People with hard floors, short carpets and pets want their floors swept and mopped while they are out. A brand that sells online needs a robot vacuum mop cleaner for them, boxed with its charging dock, remote, cleaning tool and spares. It must pick up dust while it mops, keep off stairs, touch furniture gently and find its own way back to charge. Buyers in this class also expect an ultraviolet lamp facing the floor; it must go out when the robot is lifted.

Parcels get dropped, and a return costs more than the margin. The boxed robot must survive a 0.8 m drop, and its top must arrive and stay free of scratches. Owners must be able to clear or change whatever clogs with hair and dust without tools.

The maker moulds plastics and assembles by hand. Its presses have one injection unit each, so two materials cannot be shot in one cycle, and its moulds have cold runners. The battery pack and adapter are already stocked for the brand's other models.

| Need | Target or limit |
|---|---|
| Yearly volume | 100,000 |
| Factory cost, boxed | 70 euros |
| Height | 85 mm at most |
| Width and length, bristles excepted | 380 mm at most |
| Robot and its water tank, empty | 3.6 kg at most |
| Water | 350 ml |
| Dust, when not mopping | 550 ml at least |
| Battery pack | 14.4 V, 2,600 mAh, 70 × 37 × 37 mm |
| Power at full setting | 35 W at most |
| Run time at lowest setting | 2.5 h |
| Travel speed | 0.25 m/s at least |
| Sealed suction | 2,500 Pa at least |
| Door sills | 18 mm |
| Adapter | 19 V, 0.6 A, 5.5 × 2.1 mm plug |
| Safety | EN 60335-2-2 |

**Design reasoning**

## What the limits leave

The pack holds 14.4 × 2.6 = 37 Wh, so 2.5 hours allows 15 W. The lowest setting must therefore slow the roller and side brushes as well as the fan, to speeds that a pick-up test must settle. For the drives I take robot, tank and water together: 3.2 + 0.35 = 3.55 kg, or 35 N.

The 18 mm sill sets the wheels. With a 34 mm radius the axle is 16 mm above the sill's edge, and a smaller wheel would meet that edge more steeply.

## One bay, two boxes

| Question | Chosen | Rejected, and why |
|---|---|---|
| Navigation | Gyroscope and wheel encoders | A laser turret about 20 mm high leaves a 65 mm body under the 85 mm limit, too low for 68 mm wheels. It also costs more. |
| Water and dust | A rear bay takes either a bin or a tank | Carrying both needs 0.35 + 0.55 litre plus 0.2 for the filter, 1.1 in all; the bay holds 0.9. A body at the full 380 mm would fit them, but with a fifth more glass and floor, and water carried on every dry run. |
| Fan | In the chassis | A fan in the bin means a second one in the tank, since dust is collected while mopping. |
| Top | 2 mm tempered glass | Painted plastic saves most of 395 g, but scratches. |

The body is 345 mm across and 77 mm high. Inside, the bin is about 195 cm² × 4.6 cm = 0.90 litre. The filter basket takes 0.20 and the latch shaft and finger well about 0.04, which leaves some 0.65. The tank keeps water behind a divider and along its right side, with about 0.2 litre for dust in the middle.

## Wheels that reach down

A fixed wheel would hang free when the belly rests on a sill. Each wheel therefore sits on a gear case that swings about its own motor, 55 mm ahead of the axle. It drops 55 × sin 28° = 26 mm. A 16 N spring, 26 mm above the pivot, presses the wheel down with 16 × 26 / 55 = 7.6 N when the arm is level, and with less as it drops.

A ramp on the nose rises to 20.5 mm, and two skids behind it lift the front until the caster's cheeks take over. At the sill each drive wheel needs about 17.5 N × 30 mm = 0.52 N·m, against an estimated peak of 0.6.

## Torque, axis by axis

Four drives share one motor size and one pinion, and one gear mould fills six places. The cost aim decides that. Gears lose about 5% per mesh; the needs are estimates.

| Axis | Speed and ratio | Needed | Motor gives |
|---|---|---|---|
| Wheel | 82 rpm, 56:1 | 0.10 N·m | 2 W: 0.20 N·m |
| Side brush | 130 rpm, 48:1 | 0.05 N·m | 1.5 W: 0.09 N·m |
| Roller | 1,100 rpm, 7.1:1 | 0.06 N·m | 8 W: 0.063 N·m |
| Fan | 24,000 rpm, direct | 0.006 N·m | 20 W: 0.008 N·m |

Wheel and roller outputs run in 8 × 16 × 5 mm ball bearings. The side brushes run in plain bores behind felt washers.

## From floor to filter to grille

The side brushes reach 55 mm past the rim and sweep dirt toward a 154 mm roller. The roller's carrier floats on the floor under its own weight. A silicone lip seals its mouth to the bay wall as it moves.

Air passes mesh, foam and H11 paper, then a 56 mm impeller. Its tip speed is π × 0.056 × 400 = 70 m/s. Half of density times speed squared gives 0.5 × 1.2 × 70² = 2,900 Pa.

In the tank a small pump feeds four drip holes over the pad. The floor squeezes the pad by 0.6 mm.

## Edges, furniture and the dock

Four reflex sensors watch for stairs. The front pair looks down 22 mm ahead of the caster wheel's axle, which is 75 ms at full speed. Infrared sensors behind the bumper's window see furniture first; the bumper then gives 4 mm and trips one or both of two light barriers. Wheel-drop switches tell the processor to put out the lamp. On that alone it would stay lit if the processor hung, so its current, 1 / 14.4 = 0.07 A, also passes through both switches in series, by contacts that open as a wheel drops.

The dock's two contacts are sprung and 84 mm apart. Its infrared beams leave through a dark polycarbonate shell.

## Materials and moulds

At 100,000 a year moulds pay for nearly every shape, and ABS keeps the large ones cheap.

| Pieces | Material | Process, and what it asks |
|---|---|---|
| Chassis, shell, bumper, tubs, cases | ABS | Injection moulded; about 2 mm walls, 0.6 to 1° draft, slides for side openings |
| Gears, roller caps, bump levers, caster | Acetal | Moulded; pin gates clear of the teeth, so three-plate moulds, as the runners are cold |
| Arm and side-drive lids | PA6 | Moulded; acetal shafts turn in them |
| Impeller | PA6-GF30 | Moulded in two parts, welded |
| Window, dock shell, button | PC | Moulded; the dye in window and shell passes infrared |
| Tyres, brush hubs | TPE | Moulded over inserts loaded by hand, as the presses have one injection unit |
| Roller core and blades | ABS, TPE | Extruded, cut to length |
| Foam seals, filter foams, mop pads | Foam, fabric | Die cut |
| Inlet lip, fill plug, remote's keypad | Silicone | Pressed from a weighed charge |
| Dock contacts, charging pads | Brass, nickel plated | Progressive die |

Bought parts include the motors, bearings, glass, pack, adapter, pump, lamp, switches, sensors and screws.

## Leads and fuses

The main board lies in the front half with plugs round its edge. Leads to the swinging arms and the floating carrier have slack. The top shell's two leads are each about 200 mm long, so they can be plugged in while the shell stands beside the chassis. The pack feeds an 8 A fuse through 10 A plugs, and the side switch cuts every drive. Mains voltage stays inside the adapter.

## Building and opening it

Gearboxes, fan, bin, tank and dock are built on the bench. The chassis takes the bottom cover and caster, then sensors, arms, springs and wheel housings, side drives, carrier, fan and main board. The top shell goes on with six screws from below, followed by the bumper, battery, roller and brushes. The glass is stuck on last. Repairs start from below, so the glass stays in place.

Without tools, the owner can pull off the side brushes and caster, unclip the guard to free the roller, and lift out the filter basket. The battery door has two screws. Each drive wheel has one, but leaves its well only together with its arm. Three openings in its web, each 19 × 34 mm, therefore let a finger reach the hair round its hub, with the side switch off and the wheel hanging down.

## Check against the brief

| Target | Verdict |
|---|---|
| Cost | Not costed: parts, moulds, labour and box must be added up against the 70 euros |
| Height, width and length | Met: 77 mm of 85; 345 mm of 380, latch included |
| Mass | Met: 3.2 kg of 3.6, estimated |
| Water | To be tested: about 350 ml only when brim-full; if it falls short, the pump's dry pocket must shrink |
| Dust | Met as gross room: about 650 ml; how much of it fills before the inlet or filter clogs is to be tested |
| Pack, adapter | Met: the pocket is 79 × 38 × 38 mm, the socket 5.5 × 2.1 mm, and charging takes 16.8 × 0.5 = 8.4 W of 11.4 |
| 35 W | Missed by the estimates: shafts alone take 25 W. With brushed motors at 65% and the fan's at 75%, drives and fan draw 17 + 20 = 37 W, lamp and electronics not counted, so the fan must slow down, and the roller too, to a speed that still picks up |
| 2.5 h | Missed if only the fan slows: needs a 15 W average, with no reserve for ageing, and the drives alone draw 17 W. With roller and side brushes slowed too, the whole robot's draw must be measured |
| Speed | Met: 82 / 60 × π × 0.068 = 0.29 m/s, over 0.25 |
| Suction | To be tested at the slower fan speed, which may fall only to 24,000 × √(2,500 / 2,900) = 22,300 rpm; there the fan still draws about 20 × 0.93³ = 16 W |
| 18 mm sill | Missed on friction alone: the estimated peak torque is only about 14% above the need, and the edge meets the tyre at 62°, which asks for a grip of tan 62° = 1.9 where TPE gives about 1. The run-up lifts only 0.29² / (2 × 9.8) = 4 mm. The tyres need deeper cross treads that hook the edge, sized on a test sill with the tank full and the pack nearly empty |
| Dust while mopping | Met: about 0.2 litre of room |
| Upkeep without tools | To be tested at the drive wheels: even an unscrewed wheel can slide only 2 mm in its well and needs 8 to leave its shaft, so hair behind it must come out through its web. The openings are 26 − 7 = 19 mm wide from hub to rim, and a fingertip is about 16. The hanging wheel's axle is 34 − 26 = 8 mm up, 6 mm clear of the chassis floor's underside at 14. Whether long hair pulls out is to be tried; if not, the wheel needs a catch instead of its screw, and 6 mm more well. Met for roller, side brushes, caster and filters |
| Stairs, docking, lamp cut-off, EN 60335-2-2 | To be tested: stopping within the 22 mm, dark floors included; the way home; the lamp with the processor halted; the standard's type test |
| Parcel drop | To be tested: the glass lies flush inside a rim, but the box and its cushions are not in the model yet and must be designed first |
| Scratch-free top | To be tested for the glass. Missed at the ABS rim and polycarbonate button, which scratch and need a hard coat |
| Gentle touch | Missed at full speed, by the energies below; to be tested once slowed |

Limits, the first three still open:

- At full speed the robot carries ½ × 3.55 × 0.29² = 0.15 J. The bumper absorbs roughly 4 N × 4 mm = 0.016 J, so the infrared sensors must first slow the robot to √(2 × 0.016 / 3.55) = 0.09 m/s. For legs that they miss, the bumper needs a soft face or the robot a lower speed.
- The roller motor has almost no torque in reserve. Its load on carpet must be measured, and a stronger motor fitted if it is too great.
- The filter basket has a 0.2 mm unsealed gap at its rim. Air leaking there enters ahead of the filter, so it costs suction, not clean exhaust. The suction test must include it, and a foam seal must close it if the loss is too great.
- I claim no germ-killing effect for the 1 W lamp at this speed.

Open points, not yet in the model that follows, and all holding up release: the new tread, the hard coat, the box, the slowing before furniture, a soft bumper face or lower top speed for legs that the sensors miss, and the slower speeds for 35 W and 2.5 h.

design.py (build123d, millimetres) builds the pieces and their assembly, and ends with product, the parts list, where each made piece names the folder of its shop programs. Its other words: bodies: what moves as one, the first standing still; joins: how the copies of a body hold; joints: a tree, each at 0 in the pose drawn; stops: copies that meet at the end of a range; couples: gears, screws, belts and cables; followers: pushed along until they touch; rolls: how it runs on the floor; springs: their two ends; cables: drawn only; order: each copy with the way it comes from, and how far; show: about six seconds of the product at work; along: threaded on before the wire is fixed; beside: lies by the product; bends: pressed aside as the other moves; limbs: a latch, tab or flap that bends as part of its piece; yearly: how many are made in a year; spec: the ratings, loads, sizes and flows of such a product; drives: what moves each axis; tools: tool points with their payload. Part 1 of 5:

FILE: design.py
"""Robot vacuum and mop, with its dock, tank, remote and spares. +y is the robot's forward."""

import functools
import math

from build123d import *


# ---- Mouldings and screws
WALL, THIN = 2, 1.8
DRAFT, DEEP = 1, 0.6  # degrees, on low and on deep walls
BIG, SMALL, TINY, FINE = 2.9, 2.2, 2, 1.7  # thread-forming screws
PILOT = {BIG: 2.3, SMALL: 1.75, TINY: 1.6, FINE: 1.35}
CLEAR = {BIG: 3.3, SMALL: 2.6, TINY: 2.3, FINE: 2}
BOSS = {BIG: 6, SMALL: 5, TINY: 4.4, FINE: 4}
LEAD_IN = 0.4
COVE, ROOT = 1, 0.5  # inside radii, between walls and at the roots of ribs
HANDS = (1, -1)  # right, left

# ---- Body
BUMPER_R, BODY_R, HEIGHT = 172.5, 170, 77
GLASS_R, GLASS_T = 160, 2
RIM_R = 162.5
SEAT_Z = HEIGHT - GLASS_T
DECK_Z = SEAT_Z - WALL
SEAM_Z = 68  # where the shell meets the sides and the bin
SHELL_Y, BUMPER_Y = -16, -7  # the two sides of the bumper's gap
BUTTON_Y, BUTTON_D, KEY_PITCH = 51, 41, 20
ROCK, FLANGE_Z, KEY_TRAVEL = 2.8, -1.1, 0.5  # of the button
GRILLE_Y, GRILLE_Z, GRILLE_PITCH, GRILLE_SLOTS, GRILLE_H = (-113, -89), 27, 5, 6, 3
SWITCH_X, SWITCH_Y, SWITCH_Z = 147, -70, 29
UNDER_Z, FLOOR_Z = 14, 16  # faces of the chassis floor
NOSE_R = 166
SILL, CHIN_Y, SKID_X, SKID_Z = 20, 155, 25, 10.7
CHIN_X, CHIN_Z = 50, SILL + 0.5
COVER_Z, COVER_Y, COVER_R = 10.5, (11, 139), 152
GLIDE_Y, GLIDE_ANGLE = 131, 15  # the cover's front is a ramp that presses the dock's contacts down
TOWER_Z = 61

# ---- Bumper
BUMP, SWAY = 4, 1.8  # travel backward and sideways
BUMPER_Z, FLANGE_R = (SILL, 72.7), 158.5
STRIP_Z, STRIP_R, STRIP_ANGLES, STRIP_HALF = 11.7, 160.5, (29, 151), 31.3  # the nose between them stays open for sills
STRIP_INSIDE = (170.6, 168.25)  # its wall's inner face, at the top and at the foot
PILLAR_R, PILLAR_D, PILLAR_HALF = 165.8, 7.4, 25
PILLAR_ANGLES = [angle + way * PILLAR_HALF for angle in STRIP_ANGLES for way in (-1, 1)]
PEG_R, PEG_D, PEG_HALF = 159.7, 3.6, 30  # the strips' pegs run in closed slots of the floor
SHELF_AT, ROOF_PAD = (62, 149), (149, 61)  # where the bumper's weight rests, at the nose and on the wheel housings
WINDOW_X, WINDOW_Z = 150, (42, 58)  # infrared window
LEVER_PIVOT, LEVER_TAIL, LEVER_ANCHOR, LEVER_Z = (58, 138), (52, 118), (68, 114), 36
LEVER_REACH, LEVER_ANGLE, LEVER_PEG = 167.3, 60, 2.4
LEAF_AT, LEAF_Z, LEAF_W = (0, 143), 42, 8
LEAF = dict(t=0.3, r=2.5, run=(23, -58, 11.5, -45, 2))  # legs and bends in turn
LEAF_HOLE = 4.5  # from the foot's end

# ---- Bay, bin and tank
BAY_X, BAY_Y, BAY_WALL, RAIL = 109, -56, 2.6, 6
SCOOP, SCOOP_D = (114, -50), 70  # the hollow front corners
BIN_Y, BIN_Z = -57.6, (16.1, 64)
TOP_Z = BIN_Z[1] + WALL
INLET_X, INLET_Z = 45, (23, 36)
OUTLET_X, OUTLET_Z = (6, 56), (55, 64)
GASKET_T, GASKET_W = 3, 4
FLAP_T, FLAP_LAP, FLAP_ROOT, FLAP_OPEN = 0.5, 1, 5, 70
FILTER_L, FILTER_W, FILTER_T, FILTER_TAB = 130, 49, 11, 7
WELL_X, WELL_Y, WELL_Z, MOUTH = -3.1, -88.8, 40.7, 2.3  # the filter's well in its basket, and the gap round the filter at its mouth
MESH_T, FOAM_T, SEAL_Z, SEAL_W = 0.5, 3, (46.2, 50.2), 3
BASKET_X, BASKET_OUT, BASKET_TAB, FINGER_WELL, LID_Y = 58, 35, (24, -129), (28, -141, -122.5, 9), -125
LUG_X, LUG_Y, LUG_W, CHEEK = 70, -42, 18, 3
HINGE_Y, HINGE_Z, LID_OPEN = -53.5, 64.5, 100
NECK_Z = 65.2  # the lid is thicker at its hinges
LATCH_Y, LATCH_Z, LATCH_W, LATCH_H, LATCH_TRAVEL = -166.3, 50.5, 34.6, 16.4, 4
LATCH_SPRING_Y, LATCH_FOOT = -161, 14.5
CONTACT_X, CONTACT_Z = -64, 33  # feed to the tank's pump
DIVIDER_Y, PUMP_AT, DRAIN_AT, FILL_AT, FILL_D = -118, (-97, -100), (-82, -106), (62, -138), 14
PUMP, STRAINER_AT, TUBE_D, TUBE_Z, NOTCH = (15, 20, 28), (-97, -130), 3, 60.7, 6.6
WIRE_AT, WIRE_WAY, WIRE_NOTCH = (-82.5, -78.3), 228, (1.7, 0.9)  # where the pump's lead enters its pocket
PAD_X, PAD_EAR_X, PAD_EAR_Y, PAD_Y, PAD_T = 149, 100, -60, -79, 4
BINDING_W, BINDING_T = 5, 0.4
TAPE, TAPE_SUNK, TAPES = (40, 16, 1), 0.4, [(-108, -93), (-40, -93), (0, -154), (40, -93), (108, -93)]
TONGUE_X, TONGUE_Y, TONGUE_SCREWS = 56, BIN_Y - 2.4, [(x, -67) for x in (-50, 0, 50)]
MOP_SCREWS, MOP_RIM = [(x, -128) for x in (-84, 84)], 5

# ---- Gears: module, teeth and face width
PINION = (0.6, 12, 3.7)
FIRST_GEAR = ((0.6, 48, 3), (0.6, 12, 4.5))
SECOND_GEAR = ((0.6, 48, 3.5), (0.8, 12, 6.8))
WHEEL_GEAR = (0.8, 42, 6)
BRUSH_GEAR = (0.6, 36, 4.4)
ROLLER_PINION = (0.8, 12, 4.2)
THIRD_GEAR = ((0.8, 40, 3.5), (0.8, 14, 6))
ROLLER_GEAR = (0.8, 30, 5.5)
SHIFT, BACKLASH = 0.3, 0.16  # in modules
LAYERS = (2.5, 6.2)  # where the two cluster gears start, over the case's outer face
PIN_D, PIN_SEAT, PIN_Z, PIN_SLOT = 2, 1.97, -2.2, 0.5
HEX_AF, HEX_Z = 6.6, (-11, -3.5)
BEARING_Z = -3  # a 688 bearing, 8 x 16 x 5
MOTOR_370 = dict(d=24.4, length=31, shaft=2, out=6, flat=2.2, screws=17, thread=3, boss=6.2)
MOTOR_385 = dict(d=27.7, length=38, shaft=2.3, out=12.4, flat=8.2, screws=16, thread=2.5, boss=10)
MOTOR_FAN = dict(d=28, length=14, shaft=3, out=9.5, flat=2.7, screws=16, thread=2, boss=8)

# ---- Wheels
WHEEL_R, WHEEL_W, RIM_D, TREADS = 34, 15, 59, 24
ARM_X, ARM_L, ARM_DROP, ARM_DEPTH = 128.5, 55, 28, 16.8
POST_H, POST_R, POST_D, SPRING_X, SPRING_Y = 26, 4.5, 5.4, 138, -31
ANCHOR_T, ANCHOR_EYE, ANCHOR_Z = 0.8, 4.5, 59.5
ARM_STOP = 22  # over the axle
WELL = (108, 154.5, -40, 74)
WELL_R, ROOF_Z = 165.4, 68.8
THRUST_X, SLEEVE_R, JOURNAL_D = (122.5, 124.7), 14.3, 5
BLISTER = (111.5, 128.4, 22, 69.6)  # room over the tyre: x from and to, half its length, height
HOUSING_SCREWS = [(103.4, 33), (159, 28), (118, -44.6)]
DROP_SWITCH, DROP_HINGE, DROP_SWING = (123, 32.6, 55.9), (-5.2, 5.2), 15  # it trips in the last 6 of the wheel's 26 of drop

# ---- Side brushes
BRUSH_AT, BRUSH_R, BRUSH_ANGLE, BRUSH_DROOP = (106, 102), 80, 30, 15
HUB_D, HUB_H, HUB_Z, SLEEVE_END = 22, 7.5, 3.9, 24
SQUARE, SQUARE_L, CORE_Z = 4.8, 5.8, 3.9  # the core takes the torque, the soft hub under it grips
SIDE_Z, SIDE_TURN, SIDE_DEPTH, BUSH_Z, FELT_T = 36.3, 25, 14.8, 13, 1.5

# ---- Roller and its carrier
ROLLER_Y, ROLLER_Z, ROLLER_R, CORE_R, CORE_X, CORE_AF = -25, 20.5, 20.5, 11, (-79, 75), 10
HOOD_R, HOOD_X, HOOD_Z = 21.5, 84, 6
MOUTH_Y, MOUTH_Z, COLLAR, WIPER_H = -49.6, (19.5, 38.5), 1.2, 5.6  # the mouth is taller than the inlet by the carrier's float
PULL_OFF = 6.4  # with the guard off, the roller slides so far from its hexagon and drops out
HOOD_END = HOOD_X + PULL_OFF
PIVOT_X, PIVOT_Y, PIVOT_Z, TRUNNION_D = 70, 40, 21.5, 4.4
SINK, FLOAT, REST_Y = 1.5, 3.2, 13  # degrees below and above a level floor, on which the roller rests with the carrier's weight
CAP_Z, CAP_SCREW_Y = 23.9, 50
ROLLER_DEPTH, ROLLER_SLANT = 12.8, 150
CLIPS, CLIP_W, CLIP_Z = [(66, -1), (-66, -1), (45, 1), (-45, 1)], 10, 17  # x, and rear or front
HOOK_W, HOOK_TAPER, HOOK_NOSE = 8.6, 3, -0.7

# ---- Fan
FAN_AT, VOLUTE_AT, VOLUTE_R, FAN_Z = (48, 26), (47.5, 28.4), 32.5, 40
IMPELLER_D, EYE_D, BLADES, BLADE_H = 56, 24, 9, 5
FAN_POSTS = [(66, 63.3), (8.6, 35.3), (83, 11.5)]
DUCT_Y, SPOUT_L = -51.7, 48
EXHAUST_X, EXHAUST_BEND, EXHAUST_END, EXHAUST_Z = 96.8, -60, (133, -86), 55
EXHAUST_SCREWS = [(114, -55), (134.5, -81.5)]

# ---- Caster, battery, lamp and sensors
CASTER_Y, TRAIL, CASTER_R, CASTER_W, FORK_D, FORK_Z, SOCKET_Z = 130, 6, 12, 14, 39, (14.2, 28), (31.2, 44)
AXLE, FINGER_H = (3, 20), 8
PACK, PACK_AT, POCKET_X = (70, 37), (-3.5, 84.5, 13.3), 39.3
PACK_PLUG = (80, 41)  # y and z on the pack's end
DOOR_SCREWS = [(46, 96), (-46, 96)]
CHARGE_X, CHARGE_Y, CHARGE_W, CHARGE_LEAD_Y = 42, 120, 18, 127.4
CHARGE_PAD = dict(t=0.3, r=0.5, run=(3.5, -90, 0.8, 90, 17, 90, 0.8, -90, 3.5))
LAMP_Y, LAMP_L, LAMP_W, LAMP_Z, LAMP_SCREW_X = 22, 64, 12, 22, 38
SPEAKER_AT, SPEAKER_D = (-128, -76), 28
CLIFFS = [(36, 146, 0), (-36, 146, 180), (125, 80, 180), (-125, 80, 0)]  # x, y, turn
CLIFF_Z, CLIFF_SCREW = 20.4, 12
CLIFF_EYE, CLIFF_CLIPS = 2.3, [(0, 1.9), (0, -1.9)]  # TCRT5000
BUMP_Z, BUMP_SCREW = 20, -10

# ---- Boards
BOARD_X, BOARD_Y, BOARD_Z, BOARD_T, SMALL_T = 58, (72, 136), 55, 1.6, 1.2
BOARD_SCREWS = [(47, 86), (-47, 86), (31, 114), (-31, 114)]
KEYS_Z, KEY_SCREW_X = 64.5, 26
ARC_R, ARC_ANGLE, ARC_Z, ARC_SCREW_R, ARC_SCREW_ANGLES = (146, 160), 55, 50, 150.5, (50, 90, 130)
NOSE_EYES, NOSE_BAFFLE = (4.1, 141), (8.3, 138, 152)  # the forward pair of receivers, and the walls beside them
ENCODER_D, TERMINAL_Y, TAG_L = 24, 9, 4
TAGS = [(0, TERMINAL_Y), (0, -TERMINAL_Y)]
CLIFF_PLUG, BUMP_PLUG, ENCODER_PLUG, ARC_PLUG = -10.5, 7.5, 9.6, (149.5, 79.5)  # where the small boards' plugs stand

# ---- Dock
DOCK_H, TOWER_X, TOWER_R, TOWER_DRAFT = 72, 59, 24.6, 3
RAMP_Y, RAMP_Z, RAMP_DRAFT, FOOT_H = (-35, -117), (11.5, 8), 25, 1
DOCK_CONTACT_Y, PLINTH_Z, PLUNGE = -92, 10, 2
CARRIER = (14, 27)
DOCK_CONTACT, DOCK_CONTACT_W = dict(t=0.3, r=0.5, run=(1.3, -90, 0.4, -90, 19.4, -90, 0.4, -90, 1.3)), 9
DOCK_LED_X = -18
CAP_GATE = (58, 0, 58.6)  # the end of the post through which the cap is filled, clear of board and shell
MASK_X, MASK_Y, MASK_SLIT, DOCK_INLET_Y = 4.6, (-16.2, 3.2), 1.4, 5.5  # the middle beam's tunnel
DOCK_SCREWS = [(x, -33) for x in (-66, -22, 22, 66)]
DOCK_FEET = [(60, 8), (-60, 8), (62, -92), (-62, -92)]
DOCK_BOARD_Z, DOCK_BOARD_X, JACK_Z, DOCK_WIRES = 58, 45, 24, [(36, -5), (-36, -5)]

# ---- Remote and cleaning tool
REMOTE_W, REMOTE_L, REMOTE_H, REMOTE_SPLIT = 43, 128, 19, 13
POWER_Y, SCREEN_Y, SCREEN, CROSS_Y, REMOTE_SEAMS = 56, 32.5, (31, 24), -8, (48.5, 18.5, -53.5)
BEAM_W, BEAM_H = 6, 5  # the emitter's window
KEY_X, KEY_SIZE = 11.5, (9.5, 7)
KEYS = [(x * KEY_X, 10) for x in (-1, 1)] + [(x * KEY_X, y) for y in (-26.5, -36) for x in (-1, 0, 1)]
MAT_T, WEB, PILL, KEY_GAP, ARM_GAP = 1, 0.8, (4, 0.5), 0.8, 1.1
REMOTE_SCREWS = [(x, y) for y in (55, -56.5) for x in (-14, 14)]
CELL_X, CELL_Y, CELL_Z, CELL_L, CELL_DOOR_Y = 5.5, -26, 7.2, 44.3, (4, -56)
TOOL_L, TOOL_W, TOOL_T, TOOL_HOLES, TOOL_HOLE_D = 102, 22, 6, [(-7.5, 30), (-12, 26), (-16.5, 22)], 2.2


# ======== Sketches and features


def polar(r, angle, at=(0, 0)):
    return at[0] + r * math.cos(math.radians(angle)), at[1] + r * math.sin(math.radians(angle))


def heading(a, b):
    return math.degrees(math.atan2(b[1] - a[1], b[0] - a[0]))


def mirrored(points, hand):
    return [(hand * x, y) for x, y in points]


def pair(*points):
    return [at for hand in HANDS for at in mirrored(points, hand)]


def lean(height, draft=DEEP):
    return height * math.tan(math.radians(draft))


def rect(x0, x1, y0, y1, r=0):
    with BuildSketch() as s, Locations(((x0 + x1) / 2, (y0 + y1) / 2)):
        RectangleRounded(abs(x1 - x0), abs(y1 - y0), r) if r else Rectangle(abs(x1 - x0), abs(y1 - y0))
    return s.sketch


def tile(size, *centres, r=0):
    with BuildSketch() as s, Locations(*(centres or [(0, 0)])):
        RectangleRounded(*size, r) if r else Rectangle(*size)
    return s.sketch


def disc(d, *centres):
    with BuildSketch() as s, Locations(*(centres or [(0, 0)])):
        Circle(d / 2)
    return s.sketch


def hexagon(across):
    with BuildSketch() as s:
        RegularPolygon(across / 2, 6, major_radius=False)
    return s.sketch


def poly(*corners):
    """A polygon; a corner with a third number is rounded to that radius."""
    with BuildSketch() as s:
        with BuildLine():
            Polyline(*(c[:2] for c in corners), close=True)
        make_face()
        for x, y, r in (c for c in corners if len(c) > 2):
            fillet(s.vertices().sort_by_distance((x, y, 0))[0], r)
    return s.sketch


def rounded(sketch, r, *corners):
    with BuildSketch() as s:
        add(sketch)
        fillet([s.vertices().sort_by_distance((x, y, 0))[0] for x, y in corners], r)
    return s.sketch


def hull(*rings, grow=0):
    """A belt drawn round circles, each given as (centre, radius)."""
    rings = [(c, r + grow) for c, r in rings]
    ring, angle, spans = max(rings, key=lambda k: (k[0][0] + k[1], k[0][1])), 1e-6, []
    while True:
        turns = [((heading(ring[0], c) - math.degrees(math.acos((ring[1] - r) / math.dist(ring[0], c))) - angle) % 360, (c, r))
                 for c, r in rings if math.dist(ring[0], c) > abs(ring[1] - r)]
        turn, following = min(turns)
        angle += turn
        if spans and angle > spans[0][0] + 359.9:
            break
        spans.append((angle, ring, following))
        ring, angle = following, angle + 1e-6
    with BuildSketch() as s:
        with BuildLine():
            for (a, (c0, r0), (c1, r1)), (b, _, _) in zip(spans, spans[1:] + spans[:1]):
                Line(polar(r0, a, c0), polar(r1, a, c1))
                ThreePointArc(polar(r1, a, c1), polar(r1, a + (b - a) % 360 / 2, c1), polar(r1, b, c1))
        make_face()
    return s.sketch


def around(sketch, count, start=0):
    with BuildSketch() as s, PolarLocations(0, count, start):
        add(sketch)
    return s.sketch


def bent(t, r, run, start=(0, 0), angle=0):
    """The side view of a strip: run gives its legs and bends in turn, along its lower face."""
    p = start
    with BuildSketch() as s:
        with BuildLine():
            Line(p, polar(t, angle + 90, p))
            for k, step in enumerate(run):
                if k % 2 == 0:
                    q = polar(step, angle, p)
                    Line(p, q)
                    Line(polar(t, angle + 90, p), polar(t, angle + 90, q))
                    p = q
                else:
                    side = math.copysign(90, step)
                    radii = (r + t, r) if step > 0 else (r, r + t)
                    centre = polar(radii[0], angle + side, p)
                    for radius in radii:
                        CenterArc(centre, radius, angle - side, step)
                    angle += step
                    p = polar(radii[0], angle - side, centre)
            Line(p, polar(t, angle + 90, p))
        make_face()
    return s.sketch


def drafted(sketch, z0, z1, draft=0, plane=Plane.XY, twin=False):
    """Extrudes a sketch from z0, where it has its full size, to z1. twin: also on the left side."""
    solids = []
    for face in sketch.faces():
        solid = Solid.extrude(face.moved(Pos(0, 0, z0)), (0, 0, z1 - z0))
        if draft:
            sides = [f for f in solid.faces() if abs(f.normal_at().Z) < 0.5]
            solid = solid.draft(sides, Plane((0, 0, z0), z_dir=(0, 0, z1 - z0)), draft)
        solids.append(solid.moved(plane.location))
    return solids + [solid.mirror(Plane.YZ) for solid in solids if twin]


def pad(*args, **more):
    add(drafted(*args, **more))


def cut(*args, **more):
    add(drafted(*args, **more), mode=Mode.SUBTRACT)


def trim(*args, **more):
    add(drafted(*args, **more), mode=Mode.INTERSECT)


def spin(*corners, mode=Mode.ADD):
    """Revolves a profile of (radius, height) corners about z."""
    return revolve(Plane.XZ * poly(*corners), Axis.Z, mode=mode)


def boss(points, z0, z1, screw, floor=1):
    """Screw bosses from the wall at z0 to z1, cored `floor` deep into that wall."""
    pad(disc(BOSS[screw] + 2 * lean(abs(z1 - z0)), *points), z0, z1, DEEP)
    cut(disc(PILOT[screw], *points), z1, z0 - math.copysign(floor, z1 - z0), 0.55)


def tower(points, shoulder, top, tip_d=BOSS[BIG]):
    """Tall posts on the chassis floor, cored from below, with a screw boss on top."""
    pad(disc(8.8, *points), FLOOR_Z, shoulder, DEEP)
    pad(disc(tip_d, *points), shoulder, top, DEEP)
    cut(disc(5.4, *points), UNDER_Z, min(shoulder - WALL, top - 9), DEEP)
    cut(disc(PILOT[BIG], *points), top, top - 14, 0.55)


def well(points, z0, z1, screw, seat=WALL):
    """Hollow pillars from the outer face z0 to z1, which sink a screw's head."""
    way, bore = math.copysign(1, z1 - z0), 1.9 * screw + 0.5 + 2 * lean(abs(z1 - z0))
    pad(disc(bore + 3.2, *points), z0 + way, z1, DEEP)
    cut(disc(bore, *points), z0, z1 - way * seat, DEEP)
    cut(disc(CLEAR[screw], *points), z0, z1)


def lead_in(d, points, z, way, size=LEAD_IN, deep=0.1):
    """Countersinks holes whose mouths lie at z; way: into them."""
    cut(disc(d + 2 * size, *points), z, z + way * (size + deep), 45)


def tip_chamfer(part, end):
    """Chamfers the outer edges of a shaft's lowest (0) or highest (-1) face."""
    chamfer(part.faces().filter_by(Plane.XY).sort_by(Axis.Z)[end].outer_wire().edges(), LEAD_IN)


def cove(part, r, where=lambda x, y, z: True):
    """Rounds the sharp inside corners of a part, or those whose middles pass the test `where`."""
    sides, corners = {}, []
    for face in part.faces():
        for edge in face.edges():
            sides.setdefault(edge, []).append(face)
    for edge, faces in sides.items():
        middle = edge.position_at(0.5)
        if len(faces) == 2 and where(*middle) and faces[0].normal_at(middle).cross(faces[1].normal_at(middle)).dot(edge.tangent_at(0.5)) < -0.6:
            corners.append(edge)
    fillet(corners, r)


def level(height):
    return lambda x, y, z: abs(z - height) < 0.01


def handed(hand):
    if hand < 0:
        mirror(about=Plane.YZ, mode=Mode.REPLACE)


# ======== Gears and gear cases


def shift_of(teeth):
    return SHIFT if teeth < 17 else -SHIFT


def tip_r(gear):
    return gear[0] * (gear[1] / 2 + 1 + shift_of(gear[1]))


def centres(a, b):
    return a[0] * (a[1] + b[1]) / 2


@functools.cache
def toothed(module, teeth):
    """Involute teeth of 20 degrees, one of them on +x."""
    x, alpha = shift_of(teeth), math.radians(20)
    base, tip = module * teeth / 2 * math.cos(alpha), tip_r((module, teeth))
    root = tip - 2.25 * module
    involute = lambda a: math.tan(a) - a
    half = lambda r: math.degrees((math.pi / 2 + 2 * x * math.tan(alpha) - BACKLASH / 2) / teeth + involute(alpha) - involute(math.acos(min(base / r, 1))))
    foot, pitch = max(base, root), 360 / teeth
    edges = []
    for a in (k * pitch for k in range(teeth)):
        for side in (-1, 1):
            edges.append(Edge.make_three_point_arc(*(polar(r, a + side * half(r)) for r in (foot, (foot + tip) / 2, tip))))
            if root < base:
                edges.append(Edge.make_line(polar(root, a + side * half(root)), polar(base, a + side * half(base))))
        edges.append(Edge.make_line(polar(tip, a - half(tip)), polar(tip, a + half(tip))))
        edges.append(Edge.make_line(polar(root, a + half(root)), polar(root, a + pitch - half(root))))
    return Face(Wire.combine(edges)[0])


def teeth_on(gear, z):
    pad(toothed(*gear[:2]), z, z + gear[2])


def meshed(box, hand=1, start=0):
    """Places of the gears of a train, from the output back to the motor, each turned to fall into mesh."""
    shafts, turns = [(hand * x, y) for x, y in box["shafts"]], [start]
    for a, b, (wheel, pinion) in zip(shafts, shafts[1:], box["meshes"]):
        way = heading(a, b)
        turns.append(way + 180 + (180 - (turns[-1] - way) * wheel[1]) / pinion[1])
    return [Location((*at, 0), (0, 0, turn)) for at, turn in zip(shafts, turns)]


def apex(a, ra, b, rb):
    d = math.dist(a, b)
    return polar(ra, heading(a, b) + math.degrees(math.acos((ra * ra + d * d - rb * rb) / (2 * ra * d))), a)


def gearbox(shafts, meshes, depth, ears, spans):
    """A train's layout. ears: (shaft, angle) of the lid's screws; spans: the heights that each cluster gear fills."""
    rings = [(at, round(tip_r(wheel) + 0.7 + THIN, 1)) for at, (wheel, _) in zip(shafts, meshes)] + [(shafts[-1], 13.5)]
    return dict(shafts=shafts, meshes=meshes, depth=depth, rings=rings, spans=spans, motor_turn=heading(shafts[-1], shafts[-2]) + 90,
                ears=[polar(rings[k][1] + 1.3, angle, shafts[k]) for k, angle in ears], ratio=math.prod(w[1] / p[1] for w, p in meshes))


def span(cluster, z):
    return z, z + cluster[0][2] + cluster[1][2]


ARM_MESHES = [(WHEEL_GEAR, SECOND_GEAR[1]), (SECOND_GEAR[0], FIRST_GEAR[1]), (FIRST_GEAR[0], PINION)]
ARM_FIRST = polar(centres(*ARM_MESHES[2]), 168)
ARM_SECOND = apex(ARM_FIRST, centres(*ARM_MESHES[1]), (-ARM_L, 0), centres(*ARM_MESHES[0]))
ARM = gearbox([(-ARM_L, 0), ARM_SECOND, ARM_FIRST, (0, 0)], ARM_MESHES, ARM_DEPTH, [(0, 130), (0, 235), (3, 262)],
              [span(SECOND_GEAR, LAYERS[1]), span(FIRST_GEAR, LAYERS[0])])

SIDE_MESHES = [(BRUSH_GEAR, FIRST_GEAR[1]), (FIRST_GEAR[0], FIRST_GEAR[1]), (FIRST_GEAR[0], PINION)]
SIDE_SECOND = polar(centres(*SIDE_MESHES[0]), 235)
SIDE_FIRST = polar(centres(*SIDE_MESHES[1]), 125, SIDE_SECOND)
SIDE_MOTOR = polar(centres(*SIDE_MESHES[2]), 180, SIDE_FIRST)
SIDE = gearbox([(0, 0), SIDE_SECOND, SIDE_FIRST, SIDE_MOTOR], SIDE_MESHES, SIDE_DEPTH, [(0, -30), (2, 80), (3, 180)],
               [span(FIRST_GEAR, z) for z in LAYERS[::-1]])
SIDE_MOUNTS = [polar(18.4, 100, SIDE_MOTOR), polar(18.6, 40)]

DRIVE_MESHES = [(ROLLER_GEAR, THIRD_GEAR[1]), (THIRD_GEAR[0], ROLLER_PINION)]
DRIVE_MIDDLE = polar(centres(*DRIVE_MESHES[0]), ROLLER_SLANT)
DRIVE = gearbox([(0, 0), DRIVE_MIDDLE, polar(centres(*DRIVE_MESHES[1]), ROLLER_SLANT, DRIVE_MIDDLE)], DRIVE_MESHES, ROLLER_DEPTH,
                [(0, -5), (1, 235), (2, 90)], [span(THIRD_GEAR, LAYERS[0])])
DRIVE_MOUNTS = [polar(26.2, angle) for angle in (45, 85)]


def arm_frame(hand):
    return Plane((hand * ARM_X, ARM_L, WHEEL_R), x_dir=(0, hand, 0), z_dir=(hand, 0, 0)).location


def side_frame(hand):
    return Plane((hand * BRUSH_AT[0], BRUSH_AT[1], SIDE_Z), x_dir=(*polar(1, hand * SIDE_TURN), 0), z_dir=(0, 0, -1)).location


DRIVE_FRAME = Plane((-HOOD_X - WALL, ROLLER_Y, ROLLER_Z), x_dir=(0, -1, 0), z_dir=(-1, 0, 0)).location


def point(frame, *xyz):
    return tuple((frame * Pos(*xyz)).position)


def motor_screws(motor, at=(0, 0), turn=0):
    return [polar(motor["screws"] / 2, turn + k * 180, at) for k in (0, 1)]


def gear_case(part, box, motor):
    """The open case of a train: motor face, pin bosses and screw ears."""
    depth, pins = box["depth"], box["shafts"][1:-1]
    pad(hull(*box["rings"], grow=0.15), 0, depth, DEEP)
    cut(hull(*box["rings"], grow=-THIN), depth, WALL, DEEP)
    cove(part, ROOT)
    pad(disc(5.7, *box["ears"]), 0, depth, DEEP)
    cut(disc(PILOT[SMALL], *box["ears"]), depth, 2.5, 0.55)
    pad(disc(5, *pins), 0, PIN_Z - 1, DRAFT)
    for at, (low, _) in zip(pins, box["spans"]):
        pad(disc(4.6, at), WALL, low - 0.2, DRAFT)
    cut(disc(PIN_SEAT, *pins), PIN_Z, WALL)
    cut(disc(PIN_SEAT, *pins), WALL, depth, -DEEP)
    for at, (low, _) in zip(pins, box["spans"]):
        lead_in(PIN_SEAT, [at], low - 0.2, -1)
    screws = motor_screws(motor, box["shafts"][-1], box["motor_turn"])
    cut(disc(motor["boss"] + 0.1, box["shafts"][-1]) + disc(motor["thread"] + 0.3, *screws), 0, WALL)


def ribbed(d):
    """A bearing's seat, with eight crush ribs that take up the moulding's scatter."""
    return disc(d + 0.12) - (around(rect(0, d, -d / 20, d / 20), 8) - disc(d - 0.1))


def bearing_seat(at):
    pad(disc(19.6, at), 0, BEARING_Z - 1, DRAFT)
    cut(Pos(at) * ribbed(16), BEARING_Z, 0)
    cut(disc(16.6, at), WALL, 0, 5)  # lead-in
    cut(disc(13.6, at), BEARING_Z, BEARING_Z - 1)


def gear_lid(box, motor=MOTOR_370):
    """The lid of a train, located by the gears' pins, which it shuts in: the slow gear's in a round hole, the fast gear's in a slot
    that points at it. It also keeps the pinion on its shaft."""
    depth, pins = box["depth"], box["shafts"][1:-1]
    pad(hull(*box["rings"]) + disc(5.4, *box["ears"]), depth, depth + THIN)
    for at, (_, high) in zip(pins, box["spans"]):
        if high < depth - 0.5:
            pad(disc(4.6, at), depth, high + 0.2, DRAFT)
    if motor["out"] < depth - 0.5:
        pad(disc(3.6, box["shafts"][-1]), depth, motor["out"] + 0.5, DRAFT)
    for at, (_, high) in zip(pins, box["spans"]):
        bore, start = PIN_D + 0.05, high + 0.2 if high < depth - 0.5 else depth
        if at == pins[0]:
            cut(disc(bore, at), 0, depth + 1.1)
            lead_in(bore, [at], start, 1)
        else:
            ends = [(polar(way * PIN_SLOT / 2, heading(at, pins[0]), at), bore / 2) for way in (1, -1)]
            cut(hull(*ends), 0, depth + 1.1)
            cut(hull(*ends, grow=LEAD_IN), start, start + LEAD_IN + 0.1, 45)
    cut(disc(CLEAR[SMALL], *box["ears"]), depth, depth + THIN)


def d_shaft(motor, play=0):
    """The section of a motor's shaft, with the flat that it has from `flat` to its end."""
    return disc(motor["shaft"] + play) & rect(-9, 0.3 * motor["shaft"] + play / 2, -9, 9)


def pinion(gear, motor):
    with BuildPart() as p:
        teeth_on(gear, 0)
        cut(d_shaft(motor, -0.02), 0, gear[2])
        lead_in(motor["shaft"], [(0, 0)], 0, 1, 0.3, 0.5)
    return p.part


def cluster(gears):
    with BuildPart() as p:
        teeth_on(gears[0], 0)
        teeth_on(gears[1], gears[0][2])
        cut(disc(PIN_D + 0.15), *span(gears, 0))
        for z, way in zip(span(gears, 0), (1, -1)):
            lead_in(PIN_D + 0.15, [(0, 0)], z, way)
    return p.part


def output_shaft(top):
    """A shoulder for the bearing's inner ring, its seat, and the hexagon that drives."""
    pad(disc(10), top, WALL, DEEP)
    spin((0, WALL), (4.04, WALL), (4.04, BEARING_Z), (3.7, HEX_Z[1]), (0, HEX_Z[1]))
    pad(hexagon(HEX_AF), HEX_Z[1], HEX_Z[0], DEEP)


def make_motor_pinion():
    return pinion(PINION, MOTOR_370)


def make_roller_pinion():
    return pinion(ROLLER_PINION, MOTOR_385)


def make_first_gear():
    return cluster(FIRST_GEAR)


def make_second_gear():
    return cluster(SECOND_GEAR)


def make_third_gear():
    return cluster(THIRD_GEAR)


WHEEL_GEAR_Z, BRUSH_GEAR_Z, ROLLER_GEAR_Z = 10.3, 9.8, 2.6


def make_wheel_gear():
    top = WHEEL_GEAR_Z + WHEEL_GEAR[2]
    with BuildPart() as p:
        teeth_on(WHEEL_GEAR, WHEEL_GEAR_Z)
        cut(disc(26.5) - disc(9), top, WHEEL_GEAR_Z + 2.5, DRAFT)
        output_shaft(WHEEL_GEAR_Z)
        pad(disc(8.6), top, ARM_DEPTH - 0.2)
        pad(disc(6), top, ARM_DEPTH + THIN)
        tip_chamfer(p, 0)
        tip_chamfer(p, -1)
        cut(disc(3.8), ARM_DEPTH + THIN, -1, DEEP)
        cut(disc(PILOT[BIG]), HEX_Z[0], 0, 0.55)
    return p.part


def square(play):
    return tile((SQUARE + play, SQUARE + play), r=0.6)


def make_brush_gear():
    top, end = BRUSH_GEAR_Z + BRUSH_GEAR[2], SIDE_Z - HUB_Z - HUB_H
    with BuildPart() as p:
        teeth_on(BRUSH_GEAR, BRUSH_GEAR_Z)
        cut(disc(15.5) - disc(7), BRUSH_GEAR_Z, top - 2.4, DRAFT)
        pad(disc(9.5), top, SIDE_DEPTH - 0.2)
        pad(disc(7.1), top, end, 0.55)
        pad(square(0), end, end + SQUARE_L, 0.55)
        tip_chamfer(p, -1)
        cut(disc(2.8), BRUSH_GEAR_Z, end + 3, DEEP)
    return p.part


def make_roller_gear():
    top = ROLLER_GEAR_Z + ROLLER_GEAR[2]
    with BuildPart() as p:
        teeth_on(ROLLER_GEAR, ROLLER_GEAR_Z)
        output_shaft(ROLLER_GEAR_Z)
        tip_chamfer(p, 0)
        cut(disc(17), top, ROLLER_GEAR_Z + 2.5, DRAFT)
        cut(disc(3.8), top, HEX_Z[0] + 1.5, DEEP)
    return p.part


# ======== Wheel modules


def post_ear():
    return hull(((0, 0), 10), ((0, POST_H), POST_R))


def arm_case(hand):
    with BuildPart() as p:
        gear_case(p, ARM, MOTOR_370)
        bearing_seat(ARM["shafts"][0])
        bore = MOTOR_370["d"] / 2 + 0.1
        spin((bore, 0), (SLEEVE_R, 0), (SLEEVE_R - lean(23), -23), (bore + lean(23), -23))  # the arm swings on this sleeve and on its lid's journal
        pad(disc(32) - disc(25.5), 0, -3.5, DRAFT)
        cut(disc(2 * bore), 0, -4)
        outside = hull(*ARM["rings"], grow=-1)
        pad(post_ear() + rect(-ARM_L - 3, -ARM_L + 3, 15, ARM_STOP) - outside, 0, 3, DRAFT)  # spring post and upper stop
        pad(disc(POST_D, (0, POST_H)), 3, ARM_DEPTH, DEEP)
        cut(disc(2.1, (0, POST_H)), ARM_DEPTH, 7, DEEP)
        lead_in(2.1, [(0, POST_H)], ARM_DEPTH, -1)
        handed(hand)
    return p.part


def arm_lid(hand):
    with BuildPart() as p:
        gear_lid(ARM)
        pad(post_ear() & rect(-12, 12, 10, 40), ARM_DEPTH, ARM_DEPTH + THIN)  # keeps the spring's eye on its post, and props the post's end
        pad(disc(1.9, (0, POST_H)), ARM_DEPTH, ARM_DEPTH - 3, DEEP)
        shoulder, end = WELL[1] - 2.4 - ARM_X, WELL[1] + 0.3 - ARM_X  # the journal runs in the well's outer wall, beyond the spring
        pad(disc(JOURNAL_D + 2.6), ARM_DEPTH + THIN, shoulder, DRAFT)
        pad(disc(JOURNAL_D), shoulder, end)
        tip_chamfer(p, -1)
        cut(disc(2.2), end, ARM_DEPTH + THIN, DRAFT)
        cut(disc(6.2, ARM["shafts"][0]), ARM_DEPTH, ARM_DEPTH + THIN)
        lead_in(6.2, ARM["shafts"][:1], ARM_DEPTH, 1, 0.3)
        handed(hand)
    return p.part


def wheel_well(inset):
    x0, x1, y0, y1 = WELL
    return rect(x0 + inset, x1 - inset, y0 + inset, y1 - inset, 4 - inset) & disc(2 * (WELL_R - inset))


def arm_bearings(twin=False):
    """Closed bores in the well's two walls, split between chassis and housing; the rib between them takes side thrust only."""
    axis = (ARM_L, WHEEL_R)
    cut(disc(2 * SLEEVE_R - 0.1, axis), WELL[0] + 3, WELL[0] - 2, DEEP, Plane.YZ, twin)
    cut(disc(2 * SLEEVE_R + 1, axis), THRUST_X[0] - 1, THRUST_X[1] + 1, 0, Plane.YZ, twin)
    cut(disc(JOURNAL_D + 0.2, axis), WELL[1] - 3, WELL[1] + 1, 0, Plane.YZ, twin)


DROP_SCREWS = [(DROP_SWITCH[0] + dx, DROP_SWITCH[1]) for dx in (-3.25, 3.25)]  # D2F switch: holes 6.5 apart


def wheel_housing(hand):
    stop_y, lid_x = polar(POST_H, 90 + ARM_DROP)[0] + ARM_L - POST_R, ARM_X + ARM_DEPTH
    x0, x1, half, high = BLISTER
    with BuildPart() as p:
        pad(wheel_well(0.2), WHEEL_R, ROOF_Z + 1.6, DEEP)
        for (x, y), root in zip(HOUSING_SCREWS, [(WELL[0] + 1, 33), (WELL[1] - 1, 28), (118, WELL[2] + 1)]):
            pad(hull(((x, y), 3.5), (root, 4)), WHEEL_R, WHEEL_R + WALL)
        cut(wheel_well(2), WHEEL_R, ROOF_Z, DEEP)
        pad(rect(THRUST_X[0] - 0.3, THRUST_X[1], ARM_L, WELL[3] - 1.2), ROOF_Z, WHEEL_R, DEEP)
        pad(rect(lid_x - 0.1, lid_x + 2.1, stop_y - 14, stop_y + 0.1) + rect(lid_x, WELL[1] - 1.5, stop_y - 14, stop_y - 12.4), ROOF_Z, WHEEL_R + ARM_STOP, DEEP)  # lower stop
        cove(p, COVE)
        pad(rect(x0 - 1.6, x1 + 1.6, -half - 1.6, half + 1.6, 3.6), ROOF_Z + 1.6, high + 1.6, 20)
        cut(rect(x0, x1, -half, half, 2), ROOF_Z, high, 20)
        cove(p, COVE, lambda x, y, z: z > ROOF_Z + 0.5)
        pad(disc(4, ROOF_PAD), ROOF_Z + 1.6, BUMPER_Z[1] - WALL - 0.05)  # the bumper's flange glides on it
        pad(rect(ARM_X + 0.5, ARM_X + 2.7, -5, 5), ROOF_Z, WHEEL_R + ARM_STOP, DEEP)  # upper stop
        cove(p, ROOT, lambda x, y, z: abs(y) < 6 and level(ROOF_Z)(x, y, z))
        arm_bearings()
        boss(DROP_SCREWS, ROOF_Z, DROP_SWITCH[2] + 5.8, TINY, 0.7)
        cut(disc(CLEAR[BIG], *HOUSING_SCREWS), WHEEL_R, WHEEL_R + WALL)
        cut(tile((17, 4), (DROP_SWITCH[0] - 1.5, DROP_SWITCH[1] - 4.6), r=1), ROOF_Z, ROOF_Z + 1.6)  # passes the switch's plug
        handed(hand)
    return p.part


WHEEL_Z = (-1 - WHEEL_W, -1)  # in the arm's frame
WHEEL_WEB = HEX_Z[0] - 3


def rim_keys():
    return around(rect(RIM_D / 2 - 1, RIM_D / 2 + 1, -1.2, 1.2), 6, 30)


def make_wheel():
    low, high = WHEEL_Z
    with BuildPart() as p:
        pad(disc(RIM_D) + rim_keys(), low, high, DEEP)
        cut(disc(RIM_D - 4), high, WHEEL_WEB + WALL, DEEP)
        cut(disc(RIM_D - 4), low, WHEEL_WEB, DRAFT)
        pad(disc(10.6), WHEEL_WEB + WALL, BEARING_Z, DEEP)
        cove(p, COVE, lambda x, y, z: math.hypot(x, y) < RIM_D / 2 - 1)
        pad(around(rect(4, RIM_D / 2 - 1, -0.7, 0.7), 3), WHEEL_WEB + WALL, -6, DEEP)
        opening = hull(((11, 0), 4), *((polar(22, angle), 4) for angle in (-36, 0, 36)))  # lets a finger reach the hair round the hub
        cut(around(opening, 3, 60), WHEEL_WEB, WHEEL_WEB + WALL, DRAFT)
        cut(hexagon(HEX_AF + 0.1), HEX_Z[1], HEX_Z[0] - 0.6, DEEP)  # it takes the torque, so that none reaches the screw, which draws the hub onto the bearing
        cut(disc(8.3), BEARING_Z, HEX_Z[1])
        lead_in(HEX_AF + 0.7, [(0, 0)], HEX_Z[1], -1, deep=0.4)
        cut(disc(CLEAR[BIG]), WHEEL_WEB, HEX_Z[0])
    return p.part


def make_tyre():
    low, high = WHEEL_Z
    middle = (low + high) / 2
    with BuildPart() as p:
        spin((20, low), (WHEEL_R - 0.2, low, 1), (WHEEL_R, middle), (WHEEL_R - 0.2, high, 1), (20, high))
        groove = rect(WHEEL_R - 1.6, WHEEL_R + 1, -1.3, 1.3)
        cut(around(groove, TREADS, 180 / TREADS), low, middle - 0.8, DRAFT)
        cut(around(groove, TREADS), high, middle + 0.8, DRAFT)
        cut(disc(RIM_D) + rim_keys(), low, high, DEEP)  # moulded onto its wheel
    return p.part


def make_spring_anchor():
    with BuildPart() as p:
        pad(hull(((0, 0), 3.6), ((0, ANCHOR_EYE), 2.7)) - disc(3.2) - disc(2.4, (0, ANCHOR_EYE)), 0, ANCHOR_T)
    return p.part


def make_right_arm_case():
    return arm_case(1)


def make_left_arm_case():
    return arm_case(-1)


def make_right_arm_lid():
    return arm_lid(1)


def make_left_arm_lid():
    return arm_lid(-1)


def make_right_wheel_housing():
    return wheel_housing(1)


def make_left_wheel_housing():
    return wheel_housing(-1)


# ======== Side brushes


def side_case(hand):
    with BuildPart() as p:
        gear_case(p, SIDE, MOTOR_370)
        for at, root in zip(SIDE_MOUNTS, (SIDE_MOTOR, (0, 0))):
            pad(hull((at, 3.6), (root, 9)) - hull(*SIDE["rings"], grow=-1), 0, WALL)
        cut(disc(CLEAR[BIG], *SIDE_MOUNTS), 0, WALL)
        handed(hand)
    return p.part


def side_lid(hand):
    with BuildPart() as p:
        gear_lid(SIDE)
        pad(disc(10.4), SIDE_DEPTH + THIN, SIDE_Z - BUSH_Z, DEEP)
        cut(disc(7.3), SIDE_DEPTH, SIDE_Z - BUSH_Z, 0.55)
        lead_in(7.3, [(0, 0)], SIDE_DEPTH, 1)
        handed(hand)
    return p.part


def make_right_side_case():
    return side_case(1)


def make_left_side_case():
    return side_case(-1)


def make_right_side_lid():
    return side_lid(1)


def make_left_side_lid():
    return side_lid(-1)


def make_felt_washer():
    with BuildPart() as p:
        pad(disc(13.5) - disc(7), 0, FELT_T)
    return p.part


TUFT_ROOT, TUFT_Z, TUFT_T = 13, 3.1, 1.6
TUFTS = [Rot(0, 0, 120 * k) * Pos(TUFT_ROOT, 0, TUFT_Z) * Rot(0, BRUSH_DROOP, 0) for k in range(3)]


def tuft_of(on_floor):
    """A bundle of nylon bristles along x, fanning out from its bound root. Free, it is straight, and would reach 11 below the floor."""
    length, bound, droop = BRUSH_R - TUFT_ROOT, SLEEVE_END - TUFT_ROOT + 1, math.radians(BRUSH_DROOP)
    radius = (HUB_Z + TUFT_Z - bound * math.sin(droop) - TUFT_T / 2) / (1 - math.cos(droop))
    run = (1, BRUSH_DROOP, length - bound - radius * droop) if on_floor else (1 + length - bound,)
    side = drafted(bent(TUFT_T, radius - TUFT_T / 2, run, (bound - 1, -TUFT_T / 2)), -9, 9, plane=Plane.XZ)[0]
    with BuildPart() as p:
        pad(tile((5.2, 2.6), r=1), 0, bound, plane=Plane.YZ)
        for k in (-2, -1, 0, 1, 2):
            add(side & drafted(poly((bound - 0.5, k - 0.53), (length, k * 1.6 - 0.6), (length, k * 1.6 + 0.6), (bound - 0.5, k + 0.53)), -2, 20)[0])
    return p.part


def make_tuft():
    """As the floor bends it."""
    return tuft_of(True)


def make_spare_tuft():
    return tuft_of(False)


def make_brush_core():
    with BuildPart() as p:
        pad(disc(10), HUB_H, CORE_Z, DRAFT)
        pad(rect(-HUB_D / 2 - 5, 0, -1.8, 1.8, 0.8), HUB_H, HUB_H - WALL)  # the tab that locates it in the mould
        cut(square(0.15), HUB_H, CORE_Z, 0.55)
    return p.part


def brush_inserts():
    return [make_brush_core(), *(place * make_spare_tuft() for place in TUFTS)]


def make_brush_hub():
    core, *tufts = brush_inserts()
    with BuildPart() as p:
        spin((0, 0), (HUB_D / 2, 0, 2.5), (HUB_D / 2 - 0.15, HUB_H), (0, HUB_H))
        sleeve = drafted(tile((7.4, 4.8), r=2.3), -5, SLEEVE_END - TUFT_ROOT, plane=Plane.YZ)[0]
        add([sleeve.moved(place) for place in TUFTS])
        add([core, *tufts], mode=Mode.SUBTRACT)
        cut(disc(8), HUB_H, CORE_Z)
        cut(square(-0.5), CORE_Z, HUB_H - SQUARE_L - 0.2)
    return p.part


# ======== Chassis, shell and covers

SHELL_SCREWS = pair((72, 128), (140, -52), (120, -104))
COVER_SCREWS = pair((88, 30), (25, 46), (60, 104))
PILLARS = [polar(PILLAR_R, angle) for angle in PILLAR_ANGLES]
PEGS = [polar(PEG_R, angle + way * PEG_HALF) for angle in STRIP_ANGLES for way in (-1, 1)]
ARC_SCREWS = [polar(ARC_SCREW_R, angle) for angle in ARC_SCREW_ANGLES]
KEY_SCREWS = pair((KEY_SCREW_X, BUTTON_Y))
LAMP_SCREWS = pair((LAMP_SCREW_X, LAMP_Y))
CLIFF_SCREWS = [polar(CLIFF_SCREW, turn, (x, y)) for x, y, turn in CLIFFS]
BUMP_SCREWS = pair((LEVER_TAIL[0] + BUMP_SCREW, LEVER_TAIL[1]))
SIDE_SCREWS = pair(*(point(side_frame(1), *at)[:2] for at in SIDE_MOUNTS))
GATE_PAD = (0, 46, SKID_Z)  # it also locates the bottom cover
FAR = 200


def bay(grow):
    return rect(-BAY_X - grow, BAY_X + grow, -FAR, BAY_Y + grow) - disc(SCOOP_D - 2 * grow, *pair(SCOOP))


def behind(y):
    return rect(-FAR, FAR, -FAR, y)


def inlet(grow=0):
    return rect(-INLET_X - grow, INLET_X + grow, INLET_Z[0] - grow, INLET_Z[1] + grow, 2 + grow)


def outlet(grow=0):
    return rect(OUTLET_X[0] - grow, OUTLET_X[1] + grow, OUTLET_Z[0] - grow, OUTLET_Z[1] + grow, 1 + grow)


def contact_window():
    return tile((12, 6), (CONTACT_X, CONTACT_Z), r=1)


def bay_ports():
    """Dirt inlet, clean air outlet and the window of the pump's contact"""
    return drafted(inlet() + outlet() + contact_window(), 1 - BAY_Y, -BAY_Y - BAY_WALL - 0.5, DRAFT, Plane.XZ)


def side_ports():
    """Exhaust grille, and the niche and cut-out of a 19.2 x 12.9 rocker switch."""
    slots = tile((GRILLE_Y[1] - GRILLE_Y[0], GRILLE_H), *((sum(GRILLE_Y) / 2, GRILLE_Z + k * GRILLE_PITCH) for k in range(GRILLE_SLOTS)))
    return [*(s - drafted(disc(2 * BODY_R - 7), 0, HEIGHT)[0] for s in drafted(slots, 146, 119, DEEP, Plane.YZ)),
            *drafted(tile((17, 24), (SWITCH_Y, SWITCH_Z), r=1.5), 162, SWITCH_X, DRAFT, Plane.YZ),
            *drafted(tile((12.9, 19.2), (SWITCH_Y, SWITCH_Z)), SWITCH_X + 1, SWITCH_X - WALL - 0.6, 0, Plane.YZ)]


def pocket(grow):
    return tile((2 * POCKET_X + 2 * grow, PACK[1] + 1.2 + 2 * grow), (0, PACK_AT[1]), r=1.5 + grow)


def exhaust_mouth(x):
    """The point at x of the line across the end of the fan's spout."""
    return x, x - VOLUTE_AT[0] + VOLUTE_AT[1] - SPOUT_L * math.sqrt(2)


def exhaust(grow):
    """The channel from the fan's spout, along the right wheel's well and round the bay, to the grille"""
    x, y = EXHAUST_END
    channel = poly(exhaust_mouth(EXHAUST_X), exhaust_mouth(WELL[0]), (WELL[0], EXHAUST_BEND), (x, y), (FAR, y), (FAR, -FAR), (EXHAUST_X, -FAR))
    with BuildSketch() as s:
        add(channel)
        if grow:
            offset(amount=grow, kind=Kind.INTERSECTION)
    return s.sketch


def socket_slots(inner=0):
    """The tapered slots between the fingers of the caster's socket, from `inner` off its axis."""
    return drafted(Pos(0, CASTER_Y) * around(rect(inner, 5, -0.9, 0.9), 4, 45), SOCKET_Z[1], SOCKET_Z[1] - FINGER_H, 3)

def caster_socket():
    """Four fingers, whose lips snap into the stem's groove; a firm pull takes the caster out for cleaning"""
    root, top = SOCKET_Z[1] - FINGER_H, SOCKET_Z[1]
    with BuildPart() as p:
        pad(disc(8.4, (0, CASTER_Y)), SOCKET_Z[0] + WALL, root, DEEP)
        pad(disc(6.7, (0, CASTER_Y)), root, top, DEEP)
        add(socket_slots(), mode=Mode.SUBTRACT)
    return p.part


def socket_bore():
    low, top, r, lip = *SOCKET_Z, STEM["d"] / 2 + 0.05, STEM["groove"][0] / 2 + 0.05
    with BuildPart() as p:
        spin((0, low), (r + 0.6, low), (r + 0.12, low + 0.5), (r, top - 1.5), (lip, top - 0.7), (lip, top - 0.4), (r, top), (0, top))
    return p.part.moved(Pos(0, CASTER_Y))


def rooted(sketch, top):
    """Walls or pillars that stand on the chassis floor, with rounded roots."""
    plate = tile((2 * FAR, 2 * FAR))
    with BuildPart() as p:
        pad(plate, UNDER_Z, FLOOR_Z)
        pad(sketch, FLOOR_Z, top, DEEP)
        cove(p, ROOT, level(FLOOR_Z))
        cut(plate, UNDER_Z, FLOOR_Z)
    return p.part
